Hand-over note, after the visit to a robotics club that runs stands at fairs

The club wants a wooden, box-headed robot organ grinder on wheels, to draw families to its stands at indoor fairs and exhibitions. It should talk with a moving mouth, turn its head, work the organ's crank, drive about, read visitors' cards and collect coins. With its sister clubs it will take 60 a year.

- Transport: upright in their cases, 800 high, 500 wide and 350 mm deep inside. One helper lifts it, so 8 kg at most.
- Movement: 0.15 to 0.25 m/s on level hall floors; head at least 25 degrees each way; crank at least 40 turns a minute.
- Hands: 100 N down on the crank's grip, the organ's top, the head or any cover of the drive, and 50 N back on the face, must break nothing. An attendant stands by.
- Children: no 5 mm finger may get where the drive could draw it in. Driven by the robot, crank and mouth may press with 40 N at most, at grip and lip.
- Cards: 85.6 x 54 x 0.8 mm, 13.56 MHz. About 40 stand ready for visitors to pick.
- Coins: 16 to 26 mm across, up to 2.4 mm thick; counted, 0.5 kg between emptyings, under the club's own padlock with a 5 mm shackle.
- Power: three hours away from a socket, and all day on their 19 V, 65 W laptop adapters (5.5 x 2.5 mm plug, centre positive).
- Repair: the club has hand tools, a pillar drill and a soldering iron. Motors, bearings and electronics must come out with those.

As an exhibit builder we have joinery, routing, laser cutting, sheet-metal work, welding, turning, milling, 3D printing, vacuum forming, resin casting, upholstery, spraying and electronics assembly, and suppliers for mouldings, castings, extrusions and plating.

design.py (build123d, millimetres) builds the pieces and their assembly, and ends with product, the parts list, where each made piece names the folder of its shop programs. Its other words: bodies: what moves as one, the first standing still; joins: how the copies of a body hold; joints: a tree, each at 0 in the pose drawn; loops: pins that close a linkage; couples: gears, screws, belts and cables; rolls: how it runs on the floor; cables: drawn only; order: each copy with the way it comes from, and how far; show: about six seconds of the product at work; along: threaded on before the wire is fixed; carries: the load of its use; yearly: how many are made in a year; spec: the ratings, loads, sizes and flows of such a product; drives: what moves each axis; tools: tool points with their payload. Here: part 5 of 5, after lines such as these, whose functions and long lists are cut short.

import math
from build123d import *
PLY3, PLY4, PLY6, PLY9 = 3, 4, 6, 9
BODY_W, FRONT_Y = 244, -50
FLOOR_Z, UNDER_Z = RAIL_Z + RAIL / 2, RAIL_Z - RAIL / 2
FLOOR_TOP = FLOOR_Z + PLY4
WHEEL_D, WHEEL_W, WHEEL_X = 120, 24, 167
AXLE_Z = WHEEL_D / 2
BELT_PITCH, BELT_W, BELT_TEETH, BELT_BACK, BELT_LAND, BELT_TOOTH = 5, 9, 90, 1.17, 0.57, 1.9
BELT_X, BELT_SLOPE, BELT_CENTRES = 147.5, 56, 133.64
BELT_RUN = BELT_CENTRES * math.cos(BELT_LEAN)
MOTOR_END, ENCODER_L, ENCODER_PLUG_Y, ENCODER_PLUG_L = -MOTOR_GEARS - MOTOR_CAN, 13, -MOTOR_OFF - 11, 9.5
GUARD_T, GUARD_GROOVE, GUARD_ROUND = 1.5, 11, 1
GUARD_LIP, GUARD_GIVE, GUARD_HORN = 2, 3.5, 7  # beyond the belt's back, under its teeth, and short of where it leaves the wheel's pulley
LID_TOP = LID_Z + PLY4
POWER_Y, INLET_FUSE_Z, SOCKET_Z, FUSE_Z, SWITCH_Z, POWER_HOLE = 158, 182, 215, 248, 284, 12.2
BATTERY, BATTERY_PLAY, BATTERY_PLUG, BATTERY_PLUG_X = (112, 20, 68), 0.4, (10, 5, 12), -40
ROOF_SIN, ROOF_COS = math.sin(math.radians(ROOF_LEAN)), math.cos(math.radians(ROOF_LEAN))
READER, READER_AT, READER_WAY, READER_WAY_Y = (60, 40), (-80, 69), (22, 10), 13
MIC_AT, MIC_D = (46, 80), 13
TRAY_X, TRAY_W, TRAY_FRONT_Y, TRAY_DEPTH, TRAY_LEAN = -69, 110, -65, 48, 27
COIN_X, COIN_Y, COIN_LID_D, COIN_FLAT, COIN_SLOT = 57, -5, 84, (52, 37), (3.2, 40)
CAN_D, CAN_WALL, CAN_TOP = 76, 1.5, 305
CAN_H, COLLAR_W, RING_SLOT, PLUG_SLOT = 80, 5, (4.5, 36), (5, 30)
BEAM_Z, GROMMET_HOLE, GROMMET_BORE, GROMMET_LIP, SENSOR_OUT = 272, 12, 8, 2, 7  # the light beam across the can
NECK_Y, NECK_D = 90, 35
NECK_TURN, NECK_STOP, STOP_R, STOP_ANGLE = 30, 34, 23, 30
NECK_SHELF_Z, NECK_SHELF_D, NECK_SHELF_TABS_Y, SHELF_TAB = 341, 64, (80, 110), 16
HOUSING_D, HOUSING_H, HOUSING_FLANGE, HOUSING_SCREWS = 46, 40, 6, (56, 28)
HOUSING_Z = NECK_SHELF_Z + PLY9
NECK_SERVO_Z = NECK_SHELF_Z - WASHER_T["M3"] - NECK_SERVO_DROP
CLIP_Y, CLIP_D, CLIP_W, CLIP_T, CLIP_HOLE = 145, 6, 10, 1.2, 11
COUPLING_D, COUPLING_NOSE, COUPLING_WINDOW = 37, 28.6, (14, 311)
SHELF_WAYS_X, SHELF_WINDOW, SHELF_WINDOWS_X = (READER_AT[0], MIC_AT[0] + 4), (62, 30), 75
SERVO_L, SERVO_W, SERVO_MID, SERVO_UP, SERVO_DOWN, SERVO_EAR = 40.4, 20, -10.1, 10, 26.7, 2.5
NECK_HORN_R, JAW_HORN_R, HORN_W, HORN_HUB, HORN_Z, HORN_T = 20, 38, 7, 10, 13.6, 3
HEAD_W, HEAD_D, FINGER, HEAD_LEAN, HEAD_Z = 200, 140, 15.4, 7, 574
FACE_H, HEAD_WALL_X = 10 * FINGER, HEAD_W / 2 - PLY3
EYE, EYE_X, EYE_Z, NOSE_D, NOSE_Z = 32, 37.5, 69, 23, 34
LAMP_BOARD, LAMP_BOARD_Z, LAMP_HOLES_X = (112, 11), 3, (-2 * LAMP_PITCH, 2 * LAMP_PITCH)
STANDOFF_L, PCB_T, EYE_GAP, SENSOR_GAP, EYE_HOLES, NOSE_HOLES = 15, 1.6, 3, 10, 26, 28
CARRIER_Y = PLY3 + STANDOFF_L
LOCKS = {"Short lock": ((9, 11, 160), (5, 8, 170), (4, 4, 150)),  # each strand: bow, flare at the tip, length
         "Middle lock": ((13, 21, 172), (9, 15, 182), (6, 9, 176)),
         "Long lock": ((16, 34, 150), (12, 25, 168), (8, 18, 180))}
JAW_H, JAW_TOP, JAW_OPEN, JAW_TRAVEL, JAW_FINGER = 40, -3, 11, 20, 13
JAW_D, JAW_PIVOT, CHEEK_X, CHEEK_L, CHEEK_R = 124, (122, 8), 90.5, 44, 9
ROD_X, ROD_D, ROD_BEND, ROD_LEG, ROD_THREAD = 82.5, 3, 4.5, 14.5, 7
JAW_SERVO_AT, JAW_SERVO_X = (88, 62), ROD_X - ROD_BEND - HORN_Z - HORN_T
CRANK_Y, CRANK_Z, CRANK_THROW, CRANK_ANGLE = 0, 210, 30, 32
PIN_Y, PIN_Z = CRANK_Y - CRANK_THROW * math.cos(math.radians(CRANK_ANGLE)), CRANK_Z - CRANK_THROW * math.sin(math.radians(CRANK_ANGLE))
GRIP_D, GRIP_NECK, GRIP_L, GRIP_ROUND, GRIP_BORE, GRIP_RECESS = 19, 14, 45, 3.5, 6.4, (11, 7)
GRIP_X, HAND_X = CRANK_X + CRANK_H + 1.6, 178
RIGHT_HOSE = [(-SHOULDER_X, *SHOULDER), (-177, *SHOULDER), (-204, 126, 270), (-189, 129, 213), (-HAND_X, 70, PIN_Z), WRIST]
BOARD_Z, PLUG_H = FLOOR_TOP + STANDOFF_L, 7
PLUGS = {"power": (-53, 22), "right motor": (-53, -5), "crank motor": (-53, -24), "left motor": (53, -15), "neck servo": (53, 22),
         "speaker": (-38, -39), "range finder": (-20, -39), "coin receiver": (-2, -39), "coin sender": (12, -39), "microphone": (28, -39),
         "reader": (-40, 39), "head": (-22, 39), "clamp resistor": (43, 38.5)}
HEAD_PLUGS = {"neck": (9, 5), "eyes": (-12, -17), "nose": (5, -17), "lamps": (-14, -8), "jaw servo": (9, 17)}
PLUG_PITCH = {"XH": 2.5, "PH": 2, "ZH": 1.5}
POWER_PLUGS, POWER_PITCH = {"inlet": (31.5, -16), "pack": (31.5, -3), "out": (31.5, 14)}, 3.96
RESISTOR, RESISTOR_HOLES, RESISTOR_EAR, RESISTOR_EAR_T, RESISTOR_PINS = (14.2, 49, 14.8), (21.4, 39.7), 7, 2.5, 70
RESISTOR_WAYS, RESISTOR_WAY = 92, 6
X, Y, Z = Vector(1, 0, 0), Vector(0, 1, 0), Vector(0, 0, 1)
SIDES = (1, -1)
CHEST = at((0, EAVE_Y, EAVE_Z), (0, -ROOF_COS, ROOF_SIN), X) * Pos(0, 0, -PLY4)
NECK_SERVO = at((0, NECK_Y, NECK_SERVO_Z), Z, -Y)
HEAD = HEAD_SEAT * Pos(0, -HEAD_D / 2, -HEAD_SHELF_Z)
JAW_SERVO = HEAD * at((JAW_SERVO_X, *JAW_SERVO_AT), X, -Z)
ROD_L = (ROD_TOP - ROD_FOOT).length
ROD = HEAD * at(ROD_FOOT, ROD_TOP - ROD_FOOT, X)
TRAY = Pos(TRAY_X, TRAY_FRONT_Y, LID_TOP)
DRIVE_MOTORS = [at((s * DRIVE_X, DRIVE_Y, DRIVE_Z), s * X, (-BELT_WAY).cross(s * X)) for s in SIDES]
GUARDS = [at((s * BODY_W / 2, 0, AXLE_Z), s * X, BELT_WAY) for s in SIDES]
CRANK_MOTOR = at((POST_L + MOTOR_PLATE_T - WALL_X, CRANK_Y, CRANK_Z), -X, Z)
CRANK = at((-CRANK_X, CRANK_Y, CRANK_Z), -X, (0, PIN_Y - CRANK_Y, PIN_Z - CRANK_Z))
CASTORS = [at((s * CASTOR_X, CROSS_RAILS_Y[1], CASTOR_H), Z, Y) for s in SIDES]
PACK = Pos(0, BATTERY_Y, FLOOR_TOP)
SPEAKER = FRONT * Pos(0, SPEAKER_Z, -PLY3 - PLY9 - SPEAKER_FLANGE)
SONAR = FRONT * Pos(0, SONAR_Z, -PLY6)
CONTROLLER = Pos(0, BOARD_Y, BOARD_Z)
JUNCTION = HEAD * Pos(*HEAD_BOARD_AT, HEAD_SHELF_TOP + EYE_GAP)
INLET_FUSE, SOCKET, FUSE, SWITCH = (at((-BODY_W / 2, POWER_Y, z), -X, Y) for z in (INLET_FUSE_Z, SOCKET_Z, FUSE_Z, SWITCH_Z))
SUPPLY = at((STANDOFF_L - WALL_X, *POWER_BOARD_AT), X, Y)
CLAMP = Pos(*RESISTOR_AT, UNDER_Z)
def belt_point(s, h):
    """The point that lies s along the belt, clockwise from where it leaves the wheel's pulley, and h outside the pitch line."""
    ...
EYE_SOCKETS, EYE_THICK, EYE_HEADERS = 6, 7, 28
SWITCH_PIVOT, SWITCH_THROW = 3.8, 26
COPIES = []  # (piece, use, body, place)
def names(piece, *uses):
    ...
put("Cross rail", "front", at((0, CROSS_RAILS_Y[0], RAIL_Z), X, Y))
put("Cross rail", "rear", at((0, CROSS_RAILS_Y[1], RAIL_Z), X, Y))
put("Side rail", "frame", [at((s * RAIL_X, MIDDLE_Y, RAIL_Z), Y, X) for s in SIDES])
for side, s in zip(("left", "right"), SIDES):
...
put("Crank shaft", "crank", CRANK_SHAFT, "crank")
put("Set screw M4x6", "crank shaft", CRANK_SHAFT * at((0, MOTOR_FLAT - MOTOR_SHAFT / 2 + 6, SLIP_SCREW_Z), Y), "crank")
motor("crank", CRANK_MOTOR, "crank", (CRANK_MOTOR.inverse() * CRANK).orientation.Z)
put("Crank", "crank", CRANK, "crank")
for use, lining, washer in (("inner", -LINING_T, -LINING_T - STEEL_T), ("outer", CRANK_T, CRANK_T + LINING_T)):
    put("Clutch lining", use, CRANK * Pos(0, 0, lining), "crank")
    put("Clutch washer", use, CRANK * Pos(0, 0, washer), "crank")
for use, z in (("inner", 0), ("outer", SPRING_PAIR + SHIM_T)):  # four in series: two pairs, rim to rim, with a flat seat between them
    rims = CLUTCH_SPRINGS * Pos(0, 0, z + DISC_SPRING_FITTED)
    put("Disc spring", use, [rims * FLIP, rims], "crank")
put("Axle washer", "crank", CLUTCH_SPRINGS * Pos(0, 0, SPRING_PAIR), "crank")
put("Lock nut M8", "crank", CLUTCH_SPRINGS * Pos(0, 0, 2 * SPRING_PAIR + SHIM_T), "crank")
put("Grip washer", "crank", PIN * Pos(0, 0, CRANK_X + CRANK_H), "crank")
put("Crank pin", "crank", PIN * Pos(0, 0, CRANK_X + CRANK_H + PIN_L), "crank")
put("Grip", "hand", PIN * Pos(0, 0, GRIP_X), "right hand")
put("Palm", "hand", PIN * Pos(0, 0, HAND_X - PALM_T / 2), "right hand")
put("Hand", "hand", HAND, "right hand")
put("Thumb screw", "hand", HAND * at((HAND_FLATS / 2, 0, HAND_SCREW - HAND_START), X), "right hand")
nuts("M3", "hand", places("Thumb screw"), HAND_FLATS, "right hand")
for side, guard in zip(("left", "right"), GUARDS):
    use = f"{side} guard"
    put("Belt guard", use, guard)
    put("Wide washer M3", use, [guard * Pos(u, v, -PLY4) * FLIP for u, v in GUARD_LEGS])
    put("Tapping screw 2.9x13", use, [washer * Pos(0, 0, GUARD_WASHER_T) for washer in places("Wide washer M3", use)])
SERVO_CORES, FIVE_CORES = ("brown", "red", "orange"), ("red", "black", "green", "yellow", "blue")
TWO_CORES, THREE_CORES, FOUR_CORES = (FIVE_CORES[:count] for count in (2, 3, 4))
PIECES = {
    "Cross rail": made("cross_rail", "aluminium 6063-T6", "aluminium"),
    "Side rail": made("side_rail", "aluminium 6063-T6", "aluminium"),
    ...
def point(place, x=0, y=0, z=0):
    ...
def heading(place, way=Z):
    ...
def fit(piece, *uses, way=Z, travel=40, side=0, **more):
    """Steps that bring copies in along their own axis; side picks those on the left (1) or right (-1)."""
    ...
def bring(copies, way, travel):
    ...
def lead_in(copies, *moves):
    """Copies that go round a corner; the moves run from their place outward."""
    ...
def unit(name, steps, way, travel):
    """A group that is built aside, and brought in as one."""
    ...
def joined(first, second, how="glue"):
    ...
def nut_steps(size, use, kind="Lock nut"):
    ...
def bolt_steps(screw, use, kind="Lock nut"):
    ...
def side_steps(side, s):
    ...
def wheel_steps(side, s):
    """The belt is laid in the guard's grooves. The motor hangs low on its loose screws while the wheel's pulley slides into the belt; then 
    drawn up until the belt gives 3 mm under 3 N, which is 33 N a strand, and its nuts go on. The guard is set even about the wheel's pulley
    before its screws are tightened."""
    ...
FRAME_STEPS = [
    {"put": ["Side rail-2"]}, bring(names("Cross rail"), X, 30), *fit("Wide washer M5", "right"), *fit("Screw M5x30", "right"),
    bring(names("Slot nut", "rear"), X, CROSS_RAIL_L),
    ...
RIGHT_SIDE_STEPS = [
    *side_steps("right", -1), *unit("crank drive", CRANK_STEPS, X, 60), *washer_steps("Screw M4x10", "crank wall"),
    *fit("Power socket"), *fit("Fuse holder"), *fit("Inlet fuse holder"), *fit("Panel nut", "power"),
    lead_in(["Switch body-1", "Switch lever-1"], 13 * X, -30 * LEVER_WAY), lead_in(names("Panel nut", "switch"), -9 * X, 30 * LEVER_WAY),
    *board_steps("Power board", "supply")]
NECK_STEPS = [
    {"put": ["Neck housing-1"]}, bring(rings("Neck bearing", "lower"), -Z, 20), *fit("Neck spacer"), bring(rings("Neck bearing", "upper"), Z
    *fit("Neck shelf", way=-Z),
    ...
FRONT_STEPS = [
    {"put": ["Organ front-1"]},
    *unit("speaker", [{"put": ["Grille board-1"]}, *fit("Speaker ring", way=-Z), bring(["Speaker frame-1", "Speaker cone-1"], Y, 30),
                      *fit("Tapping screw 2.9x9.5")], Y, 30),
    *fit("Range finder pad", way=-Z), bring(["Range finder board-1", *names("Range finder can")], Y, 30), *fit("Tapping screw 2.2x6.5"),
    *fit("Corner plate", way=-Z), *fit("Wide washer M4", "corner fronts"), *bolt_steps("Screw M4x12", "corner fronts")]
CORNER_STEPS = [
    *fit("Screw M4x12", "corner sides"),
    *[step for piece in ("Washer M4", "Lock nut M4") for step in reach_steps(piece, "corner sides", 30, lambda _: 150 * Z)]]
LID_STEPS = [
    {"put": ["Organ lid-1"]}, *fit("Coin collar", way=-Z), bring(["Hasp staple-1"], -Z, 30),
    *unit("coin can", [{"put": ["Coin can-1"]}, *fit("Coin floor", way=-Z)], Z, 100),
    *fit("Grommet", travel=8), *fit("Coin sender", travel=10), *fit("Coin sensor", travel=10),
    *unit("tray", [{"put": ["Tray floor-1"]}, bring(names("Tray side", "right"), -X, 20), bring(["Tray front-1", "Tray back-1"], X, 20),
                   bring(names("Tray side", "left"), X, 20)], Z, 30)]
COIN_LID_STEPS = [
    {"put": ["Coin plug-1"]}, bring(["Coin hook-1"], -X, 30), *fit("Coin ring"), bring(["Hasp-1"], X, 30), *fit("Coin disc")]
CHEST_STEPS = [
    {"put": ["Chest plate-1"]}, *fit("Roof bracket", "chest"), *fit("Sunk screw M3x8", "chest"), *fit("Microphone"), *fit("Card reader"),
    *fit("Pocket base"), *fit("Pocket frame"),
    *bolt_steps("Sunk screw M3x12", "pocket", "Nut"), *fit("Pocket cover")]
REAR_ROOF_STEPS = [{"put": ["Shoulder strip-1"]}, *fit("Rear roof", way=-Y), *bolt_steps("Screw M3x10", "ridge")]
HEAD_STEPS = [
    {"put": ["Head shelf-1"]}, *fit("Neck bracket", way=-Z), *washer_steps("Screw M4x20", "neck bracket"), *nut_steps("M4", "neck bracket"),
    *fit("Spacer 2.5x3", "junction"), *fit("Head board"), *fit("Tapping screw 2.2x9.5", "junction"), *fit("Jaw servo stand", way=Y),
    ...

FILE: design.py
CLUTCH_STEPS = [
    *fit("Crank spacer", travel=45), *fit("Clutch washer", "inner"), *fit("Clutch lining", "inner"), *fit("Crank"),
    *fit("Clutch lining", "outer"), *fit("Clutch washer", "outer"), *[bring([spring], -X, 40) for spring in names("Disc spring", "inner")],
    *fit("Axle washer", "crank"), *[bring([spring], -X, 40) for spring in names("Disc spring", "outer")], *fit("Lock nut M8", "crank")]
HAND_STEPS = [{"put": ["Hand-1"]}, bring(["Palm-1"], -Y, 30), *fit("Thumb screw"), *nut_steps("M3", "hand"), bring(["Grip-1"], -Y, 30),
              bring(["Right hose-1"], Y, 30)]
ORDER = [
    *FRAME_STEPS, *unit("right side", RIGHT_SIDE_STEPS, -X, 130),
    *unit("torso front", [{"put": ["Torso front-1"]}, bring(names("Roof bracket", "torso"), -Y, 30), *fit("Screw M3x8", "torso")], X, 250),
    *unit("neck", NECK_STEPS, X, 250), *unit("left side", side_steps("left", 1), X, 90), *fit("Screw M3x8", "base"),
    *unit("organ front", FRONT_STEPS, -Y, 60),
    *fit("Sunk screw M3x8", "front"), *CORNER_STEPS,
    *wheel_steps("left", 1), *wheel_steps("right", -1),
    *CLUTCH_STEPS, *fit("Grip washer"), *unit("right arm", HAND_STEPS, -X, 40), *fit("Crank pin", travel=70), bring(["Left hose-1"], X, 40),
    {"group": "lid", "steps": LID_STEPS}, lead_in(["@lid"], 64 * Z, -130 * Y), *fit("Sunk screw M3x8", "lid"), *fit("Sunk screw M3x10", "lid"),
    # The harness is plugged into the head board through the open back, and then clipped
    *unit("head", HEAD_STEPS, Z, 100), *fit("Screw M4x10", "neck", travel=100), *fit("Harness clip"), *bolt_steps("Screw M4x14", "clip"),
    *fit("Head back"), *fit("Sunk screw M3x6", "head back"),
    *unit("chest", CHEST_STEPS, -Y, 190), *fit("Sunk screw M3x8", "torso"), *fit("Screw M3x8", "chest", travel=130),
    {"group": "rear roof", "steps": REAR_ROOF_STEPS}, lead_in(["@rear roof"], 12 * Z, 100 * Y), *fit("Sunk screw M3x8", "rear roof"),
    lead_in(["Coin cup-1"], (CAN_H - PLY4 + 1) * Z, -110 * Y),
    {"group": "coin lid", "steps": COIN_LID_STEPS}, {**lead_in(["@coin lid"], 23 * Z, -110 * Y),
                                                     "turn": {"at": [COIN_X - CAN_D / 2, COIN_Y, CAN_TOP], "axis": [0, 1, 0], "angle": -7}},
    bring(["Battery-1"], Y, 40), lead_in(["Back-1"], 4.5 * Y, 70 * Vector(0, ROOF_SIN, -ROOF_COS)), *fit("Sunk screw M3x8", "back")]

# The organ's front, back and lid, both roofs, the face and the head's back are only screwed, and come off for service.
# Glue faces are masked when the panels are varnished, so that wood glue meets bare wood.
WALLS = ["Left side-1", "Right side-1"]
JOINS = [
    *joined(WALLS, ["Floor-1", "Torso front-1", "Neck shelf-1"]), *joined(["Organ front-1"], ["Grille board-1", "Range finder pad-1"]),
    ["Speaker ring-1", "Grille board-1", "glue"],
    *joined(["Torso front-1"], ["Neck shelf-1"]),
    ["Microphone-1", "Chest plate-1", "press"],
    # The inserts are pressed in hot, so that the plastic flows round their knurl
    *joined(names("Insert M4x6", "crank"), ["Crank housing-1"], "press"),
    *joined(names("Insert M4x4"), ["Neck tube-1"], "press"),
    ["Card reader-1", "Chest plate-1", "glue"],  # it sticks on double-sided tape
    ["Pocket cover-1", "Pocket frame-1", "glue"],  # the cement also holds the two screws' heads against turning
    *[[diodes, other, how] for diodes, frame, board in zip(names("Eye diodes"), names("Eye matrix"), names("Eye board"))
      for other, how in ((frame, "glue"), (board, "press"))],
    *joined(names("Tray side"), ["Tray floor-1", "Tray front-1", "Tray back-1"]),
    *joined(["Organ lid-1"], ["Tray floor-1", "Coin collar-1", "Coin can-1", "Hasp staple-1"]),
    *joined(["Coin can-1"], ["Coin floor-1", "Coin collar-1"]), *joined(["Coin ring-1"], ["Coin disc-1", "Coin plug-1", "Hasp-1"]),
    ["Coin hook-1", "Coin plug-1", "glue"], ["Coin sender-1", "Grommet-1", "press"], ["Coin sensor-1", "Grommet-2", "press"],
    ["Coin cup-1", "Coin floor-1", "rests"],
    ["Coin ring-1", "Coin can-1", "rests"],  # in use the hook holds one side down, and the owner's padlock in the hasp the other
    *joined(names("Head side"), ["Head top-1", "Head shelf-1"]), *joined(["Head shelf-1"], ["Jaw servo stand-1"]),
    *[join for side in ("left", "right") for lock in LOCKS for join in joined(names(lock, side), names("Head side", side), "tie")],
    *joined(["Jaw floor-1"], [*names("Jaw wall"), *names("Jaw side"), *names("Jaw cheek"), "Jaw lug-1"]),
    *joined(names("Jaw wall"), names("Jaw side")), *joined(["Jaw wall-2"], names("Jaw cheek")),
    *[[bush, cheek, "press"] for bush, cheek in zip(names("Jaw bush"), names("Jaw cheek"))],
    *joined(["Left hose-1"], ["Ferrule-1", *names("Shoulder ferrule", "left arm")]),
    *joined(["Right hose-1"], [*names("Shoulder ferrule", "right arm"), "Hand-1"]),
    *[[ring, core, "press"] for side in ("left", "right") for ring in names("Wheel bearing outer", f"{side} inner", f"{side} outer")
      for core in names("Wheel core", side)]]


def hinge(name, on, moves, where, axis=X, **more):
    return {"name": name, "type": "hinge", "on": on, "moves": moves, "at": list(where), "axis": list(axis), **more}


def via(where, way, place=Location(), body="body"):
    return [body, point(place, *where), heading(place, Vector(way).normalized())]


def in_head(where, way):
    return via(where, way, HEAD, "head")


def plug(name, u=0, v=0):
    """A lead rises from its plug on the controller."""
    x, y = PLUGS[name]
    return [via((x + u, y + v, PCB_T + PLUG_H + rise), Z, CONTROLLER) for rise in (0, 10)]


def head_plug(name, v=0, way=Z):
    """The same on the head board; with -Z, the lead ends there."""
    x, y = HEAD_PLUGS[name]
    return [via((x, y + v, PCB_T + PLUG_H + rise), way, JUNCTION, "head") for rise in (0, 5)][::round(way.Z)]


def cable(d, colour, *stations):
    return {"d": d, "finish": f"{colour} plastic", "through": list(stations)}


def shifted(stations, step):
    return [[body, list(Vector(where) + step), way] for body, where, way in stations]


def ribbon(colours, *stations, d=1.2):
    """Thin cores side by side."""
    return [cable(d, colour, *shifted(stations, d * (k - (len(colours) - 1) / 2) * X)) for k, colour in enumerate(colours)]


def motor_leads(name, place, *between, across):
    """Two cores for the motor, and three for its encoder."""
    return [cable(1.3, colour, *plug(name, v=2.5 * k), *shifted(between, 1.6 * k * across),
                  *[via((2 * k * math.copysign(1, across.dot(Vector(heading(place, X)))), ENCODER_PLUG_Y, MOTOR_END - ENCODER_PLUG_L - back), Z, place)
                    for back in (6, 0)]) for k, colour in enumerate(FIVE_CORES, -2)]


def up_the_neck(layer):
    """Through the clip, in a loop that lets the neck turn, through the coupling's window and up the tube; layer is its place in the bundle."""
    clip, window = NECK_SERVO_Z - PLY4 - CLIP_T - CLIP_D / 2, COUPLING_WINDOW[1] + 6
    bend, loop, start, end = 10, (window - clip) / 2, CLIP_Y - CLIP_W / 2, CLIP_Y + CLIP_W / 2
    fixed = [(start - bend, clip - 3 * bend, Z), (start - bend, clip - bend, Z), (start, clip, Y), (end, clip, Y), (end + loop, clip + loop, Z),
             (end, window, -Y)]
    turning = [(NECK_Y + COUPLING_D / 2 + 4, window, -Y), (NECK_Y + bend, window, -Y), (NECK_Y, window + bend, Z), (NECK_Y, HEAD_Z + 12, Z)]
    return [*plug("head", v=layer),
            *[via(Vector(0, y, z) + 0.6 * layer * X.cross(way), way, body=body) for body, stations in (("body", fixed), ("head", turning))
              for y, z, way in stations],
            in_head((-24, 81 - 1.5 * layer, 64), (-1, 0.5, 0)), *head_plug("neck", -layer, -Z)]


def eye_leads(colour, pin):
    """One core to the first eye's input, and its jumper from there to the second eye."""
    inner, outer, y, z = EYE_X - EYE_HEADERS / 2, EYE_X + EYE_HEADERS / 2, CARRIER_Y + PLY6, EYE_Z + 2.54 * pin
    return [cable(1.2, colour, *shifted(head_plug("eyes"), 2.5 * pin * X), *[in_head((-outer, y + back, z), -Y) for back in (14, 0)]),
            cable(1.2, colour, in_head((-inner, y, z), Y), in_head((0, y + inner, z), X), in_head((inner, y, z), -Y))]


def tag(place, v, depth, way):
    return via((0, v, -depth), way, place)


def pole(s, v=0):
    """A lead rises from the battery's socket."""
    return [via((BATTERY_PLUG_X + 2.5 * s, v, BATTERY[2] + BATTERY_PLUG[2] + rise), Z, PACK) for rise in (0, 4)]


def power_plug(name, pin, way=-Z):
    """A lead ends in its plug on the power board, so many pins from the plug's middle; with Z, it starts there."""
    x, y = POWER_PLUGS[name]
    return [via((x, y + POWER_PITCH * pin, PCB_T + PLUG_H + rise), way, SUPPLY) for rise in (0, 8)][::round(way.Z)]


def resistor_lead(s):
    """From the front or rear pin up through the floor."""
    return [via((0, s * RESISTOR_PINS / 2, RESISTOR[2] / 2), s * Y, CLAMP),
            *[via((0, s * RESISTOR_WAYS / 2, z - UNDER_Z), Z, CLAMP) for z in (FLOOR_Z - 1, FLOOR_TOP + 2)]]


def into_plug(name, u=0, v=0):
    """A lead comes down into its plug on the controller."""
    return [[body, where, list(-Vector(way))] for body, where, way in reversed(plug(name, u, v))]


# Supply: an 11.1 V 5.2 Ah lithium-ion pack, good for 10 A and about four hours of work, with a 6.3 A fuse in its plus lead; and a socket for a
# 19 V 65 W laptop adapter, with a 4 A fuse of its own. Both end on the power board. There a diode keeps the socket dead and a reversed plug out,
# a charger gives the pack 1 A up to 12.55 V, watches its thermistor and ends the charge, and a 13.4 V 3 A converter feeds the robot past the pack,
# so that it works all day where it stands. The main switch lies between that board and the controller, and cuts all drives. The controller reads
# the rail and the plug (an ADC on I2C), and doesn't drive the wheels while the plug is in. When the motors are turned by hand, its clamp
# switches the 10 ohm 50 W resistor under the frame (two wires) across the rail, and holds that under 15 V. Even left on, the resistor takes
# only 17 W, which the frame sheds.
#   12 V, 3 A      three DRV8871 bridges, each limited to 1 A: left motor, right motor and crank motor, by two cores of a five-core lead each
#   5 V, 2 A       a converter for the neck servo, by its three-core lead
#   5 V, 2 A       a converter for the jaw servo, by the ten-core harness and the head board
#   5 V, 2 A       a converter for the logic: Arduino Nano, MP3 player with its 3 W amplifier (speaker, two wires),
#                  the motors' encoders (D2, A1 and A3, the other three cores), range finder (A0, four cores), coin sender (two cores),
#                  coin sensor (D0, three cores), card reader (I2C, four cores) and microphone (A6, two cores); and by the harness and the head board,
#                  eyes (data, load and clock on D11 to D13, five cores, chained), nose (A2, three cores) and lamps (a MOSFET on D8, two cores)
CABLES = [
    cable(2, "red", *pole(1), via((-58, POWER_Y + 6, 232), (-1, -0.4, 1)), tag(FUSE, 3, 31, Z)),
    cable(2, "red", tag(FUSE, -3, 31, -Z), via((-77, POWER_Y - 10, FUSE_Z + 1), -Y), *power_plug("pack", 1)),
    cable(1.2, "yellow", *pole(0, -1.5), via((-56, POWER_Y - 6, 228), (-0.5, -0.8, 1)), *power_plug("pack", 0)),
    cable(2, "black", *pole(-1), via((-60, POWER_Y - 5, 223), (-0.5, -0.8, 1)), *power_plug("pack", -1)),
    cable(2, "red", tag(SOCKET, 0, 18.5, -Z), via((-78, POWER_Y + 3, (SOCKET_Z + INLET_FUSE_Z) / 2), -Z), tag(INLET_FUSE, -3, 31, Z)),
    cable(2, "red", tag(INLET_FUSE, 3, 31, -Z), via((-67, POWER_Y - 12, 205), (0, -0.3, 1)), *power_plug("inlet", 0.5)),
    cable(2, "black", tag(SOCKET, 4, 18.5, -Z), via((-77, POWER_Y - 11, SOCKET_Z + 3), (0, -1, 0.7)), *power_plug("inlet", -0.5)),
    cable(2, "red", *power_plug("out", 0.5, Z), via((-74, POWER_Y - 10, 267), (0, 1, 0.7)), tag(SWITCH, 9.5, 32, Z)),
    cable(2, "red", *plug("power", v=POWER_PITCH / 2), via((-50, POWER_Y - 16, 250), Z), tag(SWITCH, 0, 32, Z)),
    cable(2, "black", *plug("power", v=-POWER_PITCH / 2), via((-58, POWER_Y - 29, 228), Z), *power_plug("out", -0.5)),
    cable(1.2, "yellow", *plug("power", v=1.5 * POWER_PITCH), via((-54, POWER_Y - 23, 234), Z), *power_plug("out", 1.5)),
    *[cable(1.6, "white", *resistor_lead(s), *between, *into_plug("clamp resistor", s * POWER_PITCH / 2))
      for s, between in zip(SIDES, ([via((64, 146, 150), -X)], [via((82, 95, 124), Y), via((56, 132, 152), (-1, 1, 0.2))]))],
    *[lead for side, s, drive in zip(("left", "right"), SIDES, DRIVE_MOTORS)
      for lead in motor_leads(f"{side} motor", drive, via((s * 32, 98, 150), (-s, 0, 0.3)), via((s * 12, 90, 172), (0, -0.3, 1)), across=Y)],
    *motor_leads("crank motor", CRANK_MOTOR, via((-50, 62, 148), (0.3, -1, 0)), via((-14, 34, 178), (0.7, -0.5, 0.7)), via((15, 0, CRANK_Z), -Y),
                 across=Z),
    *[cable(1.6, colour, *plug("speaker", 1.25 * s), via((-30 + 2 * s, 54, 146), -Y),
            *[via((3 * s, -30, -20.5 - back), Z, SPEAKER) for back in (30, 0)]) for s, colour in zip(SIDES, ("red", "black"))],
    *ribbon(FOUR_CORES, *plug("range finder"), via((-14, 42, 212), (0, -1, 1)), *[via((0, -8, -PCB_T - 6 - back), Z, SONAR) for back in (14, 0)]),
    *[cable(1.2, colour, *plug("coin receiver", PLUG_PITCH["PH"] * k), via((2 + 1.3 * k, 40, 232), (0, -1, 1.5)), via((0, 8, BEAM_Z + 1.3 * k), -Y),
            *shifted([via((0, 0, SENSOR_OUT), -Z, COIN_RECEIVER)], 1.3 * k * Z)) for k, colour in enumerate(THREE_CORES, -1)],
    *[cable(1.2, colour, *plug("coin sender", PLUG_PITCH["PH"] * s / 2), via((50, 44, 210 + s), (1, -0.2, 0.7)), via((110, 8, BEAM_Z + 0.7 * s), -Y),
            *shifted([via((0, 0, SENSOR_OUT), -Z, COIN_SENDER)], 0.7 * s * Z)) for s, colour in zip(SIDES, TWO_CORES)],
    *ribbon(TWO_CORES, *plug("microphone"), via((22, 66, 180), Z), via((40, NECK_Y, 250), Z),
            *[via((SHELF_WAYS_X[1], NECK_Y, NECK_SHELF_Z + z), Z) for z in (-10, 25)], via((*MIC_AT, PLY4 - 9), Z, CHEST), d=1),
    *ribbon(FOUR_CORES, *plug("reader"), via((-46, 124, 250), (-0.2, -0.5, 1)),
            *[via((SHELF_WAYS_X[0], NECK_Y, NECK_SHELF_Z + z), Z) for z in (-10, 25)],
            via((READER_AT[0], READER_AT[1] + READER_WAY_Y, PLY4 - 5), Z, CHEST)),
    *ribbon(SERVO_CORES, *plug("neck servo"), via((26, 100, 215), (-0.6, -1, 1)), via((0, NECK_Y - 21, NECK_SERVO_Z - 34), Z),
            via((SERVO_MID + SERVO_L / 2, 0, -22), -X, NECK_SERVO)),
    *[lead for layer in SIDES for lead in ribbon(FIVE_CORES, *up_the_neck(layer))],
    *[lead for k, colour in enumerate(FIVE_CORES, -2) for lead in eye_leads(colour, k)],
    *ribbon(THREE_CORES, *head_plug("nose"), in_head((-26, 54, 54), (1, -0.7, 0)), *[in_head((0, y, NOSE_Z + 8), -Y) for y in (30, CARRIER_Y - 1)]),
    *ribbon(TWO_CORES, *head_plug("lamps"), in_head((-40, 58, 62), (1, -0.7, 0)), in_head((7, 34, 36), -Z), in_head((7, 32.5, 17), -Z),
            in_head((0, CARRIER_Y - 4, LAMP_BOARD_Z), -Y)),
    *ribbon(SERVO_CORES, *head_plug("jaw servo"), in_head((-24, 112, 58), (1, 0.2, 0)), in_head((26, 114, 43), (1, 0, -0.3)),
            in_head((JAW_SERVO_X - 22, 100, 38), -Y), via((SERVO_MID + SERVO_L / 2, 0, -22), -X, JAW_SERVO, "head"))]

BODIES = {}

for piece in PIECES:
    for name, body in zip(names(piece), [body for kind, _, body, _ in COPIES if kind == piece]):
        BODIES.setdefault(body, []).append(name)

product = {
    "name": "Organ-grinder robot",
    "yearly": 60,
    "pieces": PIECES,
    "bodies": BODIES,
    "joins": JOINS,
    "joints": [
        # The ranges of neck and jaw are the controller's; the neck meets its stops 4 degrees further on, the jaw the lip or the neck within 2
        hinge("neck", "body", "head", (0, NECK_Y, HOUSING_Z + HOUSING_H), Z, range=[-NECK_TURN, NECK_TURN]),
        hinge("jaw", "head", "jaw", point(HEAD, 0, *JAW_PIVOT), range=[-JAW_OPEN, JAW_TRAVEL - JAW_OPEN]),
        hinge("jaw horn", "head", "jaw horn", point(JAW_SERVO, z=HORN_Z)),
        hinge("jaw rod", "jaw horn", "jaw rod", point(ROD, -ROD_BEND, 0, ROD_L)),
        hinge("crank", "body", "crank", point(CRANK)),
        hinge("right shoulder", "body", "right arm", RIGHT_HOSE[0]),
        # The arm has no elbow: its hose bends along its whole length as the crank takes the hand round
        hinge("right elbow", "right arm", "right hand", Edge.make_bezier(*RIGHT_HOSE) @ 0.55, range=[-50, 2], flexes="Right hose-1"),
        *[hinge(f"{side} wheel", "body", f"{side} wheel", (s * WHEEL_X, 0, AXLE_Z)) for side, s in zip(("left", "right"), SIDES)],
        *[hinge(f"{side} motor", "body", f"{side} motor", point(drive)) for side, drive in zip(("left", "right"), DRIVE_MOTORS)],
        *[hinge(f"{side} castor", "body", f"{side} castor", point(castor), Z) for side, castor in zip(("left", "right"), CASTORS)],
        *[hinge(body, body.split(" wheel")[0], body, point(place)) for piece, _, body, place in COPIES if piece == "Castor wheel"],
        hinge("main switch", "body", "switch lever", point(SWITCH, z=SWITCH_PIVOT), heading(SWITCH, X), range=[0, SWITCH_THROW],
              holds_by=["Switch body-1", "Switch lever-1"])],
    "loops": [
        {"between": ["jaw rod", "jaw"], "at": point(ROD, -ROD_BEND - PLY4 / 2), "axis": [1, 0, 0]},
        {"between": ["right hand", "crank"], "at": [-HAND_X, PIN_Y, PIN_Z], "axis": [1, 0, 0]}],
    "couples": [{"follows": f"{side} motor", "drive": f"{side} wheel", "between": names("Motor pulley", side) + names("Wheel pulley", side),
                 "belt": names("Belt", side)[0]} for side in ("left", "right")],
    "rolls": {"along": [0, -1, 0], "wheels": [["left wheel", "Wheel tyre-1"], ["right wheel", "Wheel tyre-2"],
                                              *[[body, *copies] for body, copies in BODIES.items() if "castor wheel" in body]]},
    # The motors' drivers limit them to 1 A, or 0.85 N m; the servos run on 5 V and stall at 0.85 N m. The jaw's linkage gives 1.8 to 1 at the least,
    # the belts 2 to 1. At stall a finger meets 14 N at the lip and 28 N at the grip, and is kept out of the belts' nips by their guards;
    # the controller cuts a gear motor whose encoder stops.
    "drives": [
        {"joint": "neck", "by": names("Servo case", "neck servo") + ["Neck servo output-1"], "rated": 0.28, "peak": 0.85, "speed": 60},
        {"joint": "jaw", "by": names("Servo case", "jaw servo") + ["Jaw servo output-1"], "rated": 0.5, "peak": 1.5, "speed": 150},
        {"joint": "crank", "by": names("Gear motor", "crank") + names("Gear motor shaft", "crank"), "rated": 0.5, "peak": 0.85, "speed": 360},
        *[{"joint": f"{side} wheel", "by": names("Gear motor", side) + names("Gear motor shaft", side), "rated": 0.95, "peak": 1.6, "speed": 180}
          for side in ("left", "right")]],
    "tools": [{"on": "Tray floor-1", "at": point(TRAY, 0, TRAY_DEPTH / 2, PLY3), "payload_kg": 0.5}],
    "carries": [{"on": ["Coin cup-1", "Tray floor-1"], "newtons": 5}],
    "cables": CABLES,
    "order": ORDER,
    "show": [
        {"move": {"roll": 150}, "seconds": 1},
        {"light": True, "seconds": 0.2},
        {"move": {"neck": 28, "jaw": -10, "crank": 270}, "seconds": 1, "steady": True},
        {"move": {"neck": 0, "jaw": 8, "crank": 540}, "seconds": 1, "steady": True},
        {"move": {"neck": -28, "jaw": -10, "crank": 810}, "seconds": 1, "steady": True},
        {"move": {"neck": 0, "jaw": 8, "crank": 1080}, "seconds": 1, "steady": True},
        {"move": {"roll": 0, "jaw": 0}, "seconds": 1}],
    "spec": {
        "grams": 5500,
        "volts": 12, "watts": 70,
        "loads": [  # a visitor's hand
            {"on": "Grip-1", "newtons": 100, "way": [0, 0, -1], "at": [-HAND_X, PIN_Y, PIN_Z + GRIP_D / 2]},
            {"on": "Organ lid-1", "newtons": 100, "way": [0, 0, -1], "at": [0, 0, LID_TOP]},
            {"on": "Head top-1", "newtons": 100, "way": [0, 0, -1], "at": point(HEAD, 0, HEAD_D / 2, FACE_H)},
            {"on": "Belt guard-1", "newtons": 100, "way": [0, 0, -1],
             "at": point(GUARDS[0], *belt_point(BELT_RUN / 2, BELT_BACK + GUARD_LIP), BELT_X - BODY_W / 2 + GUARD_GROOVE / 2)},
            {"on": "Face panel-1", "newtons": 50, "way": [0, 1, 0], "at": point(HEAD, 0, 0, EYE_Z)}]},
}
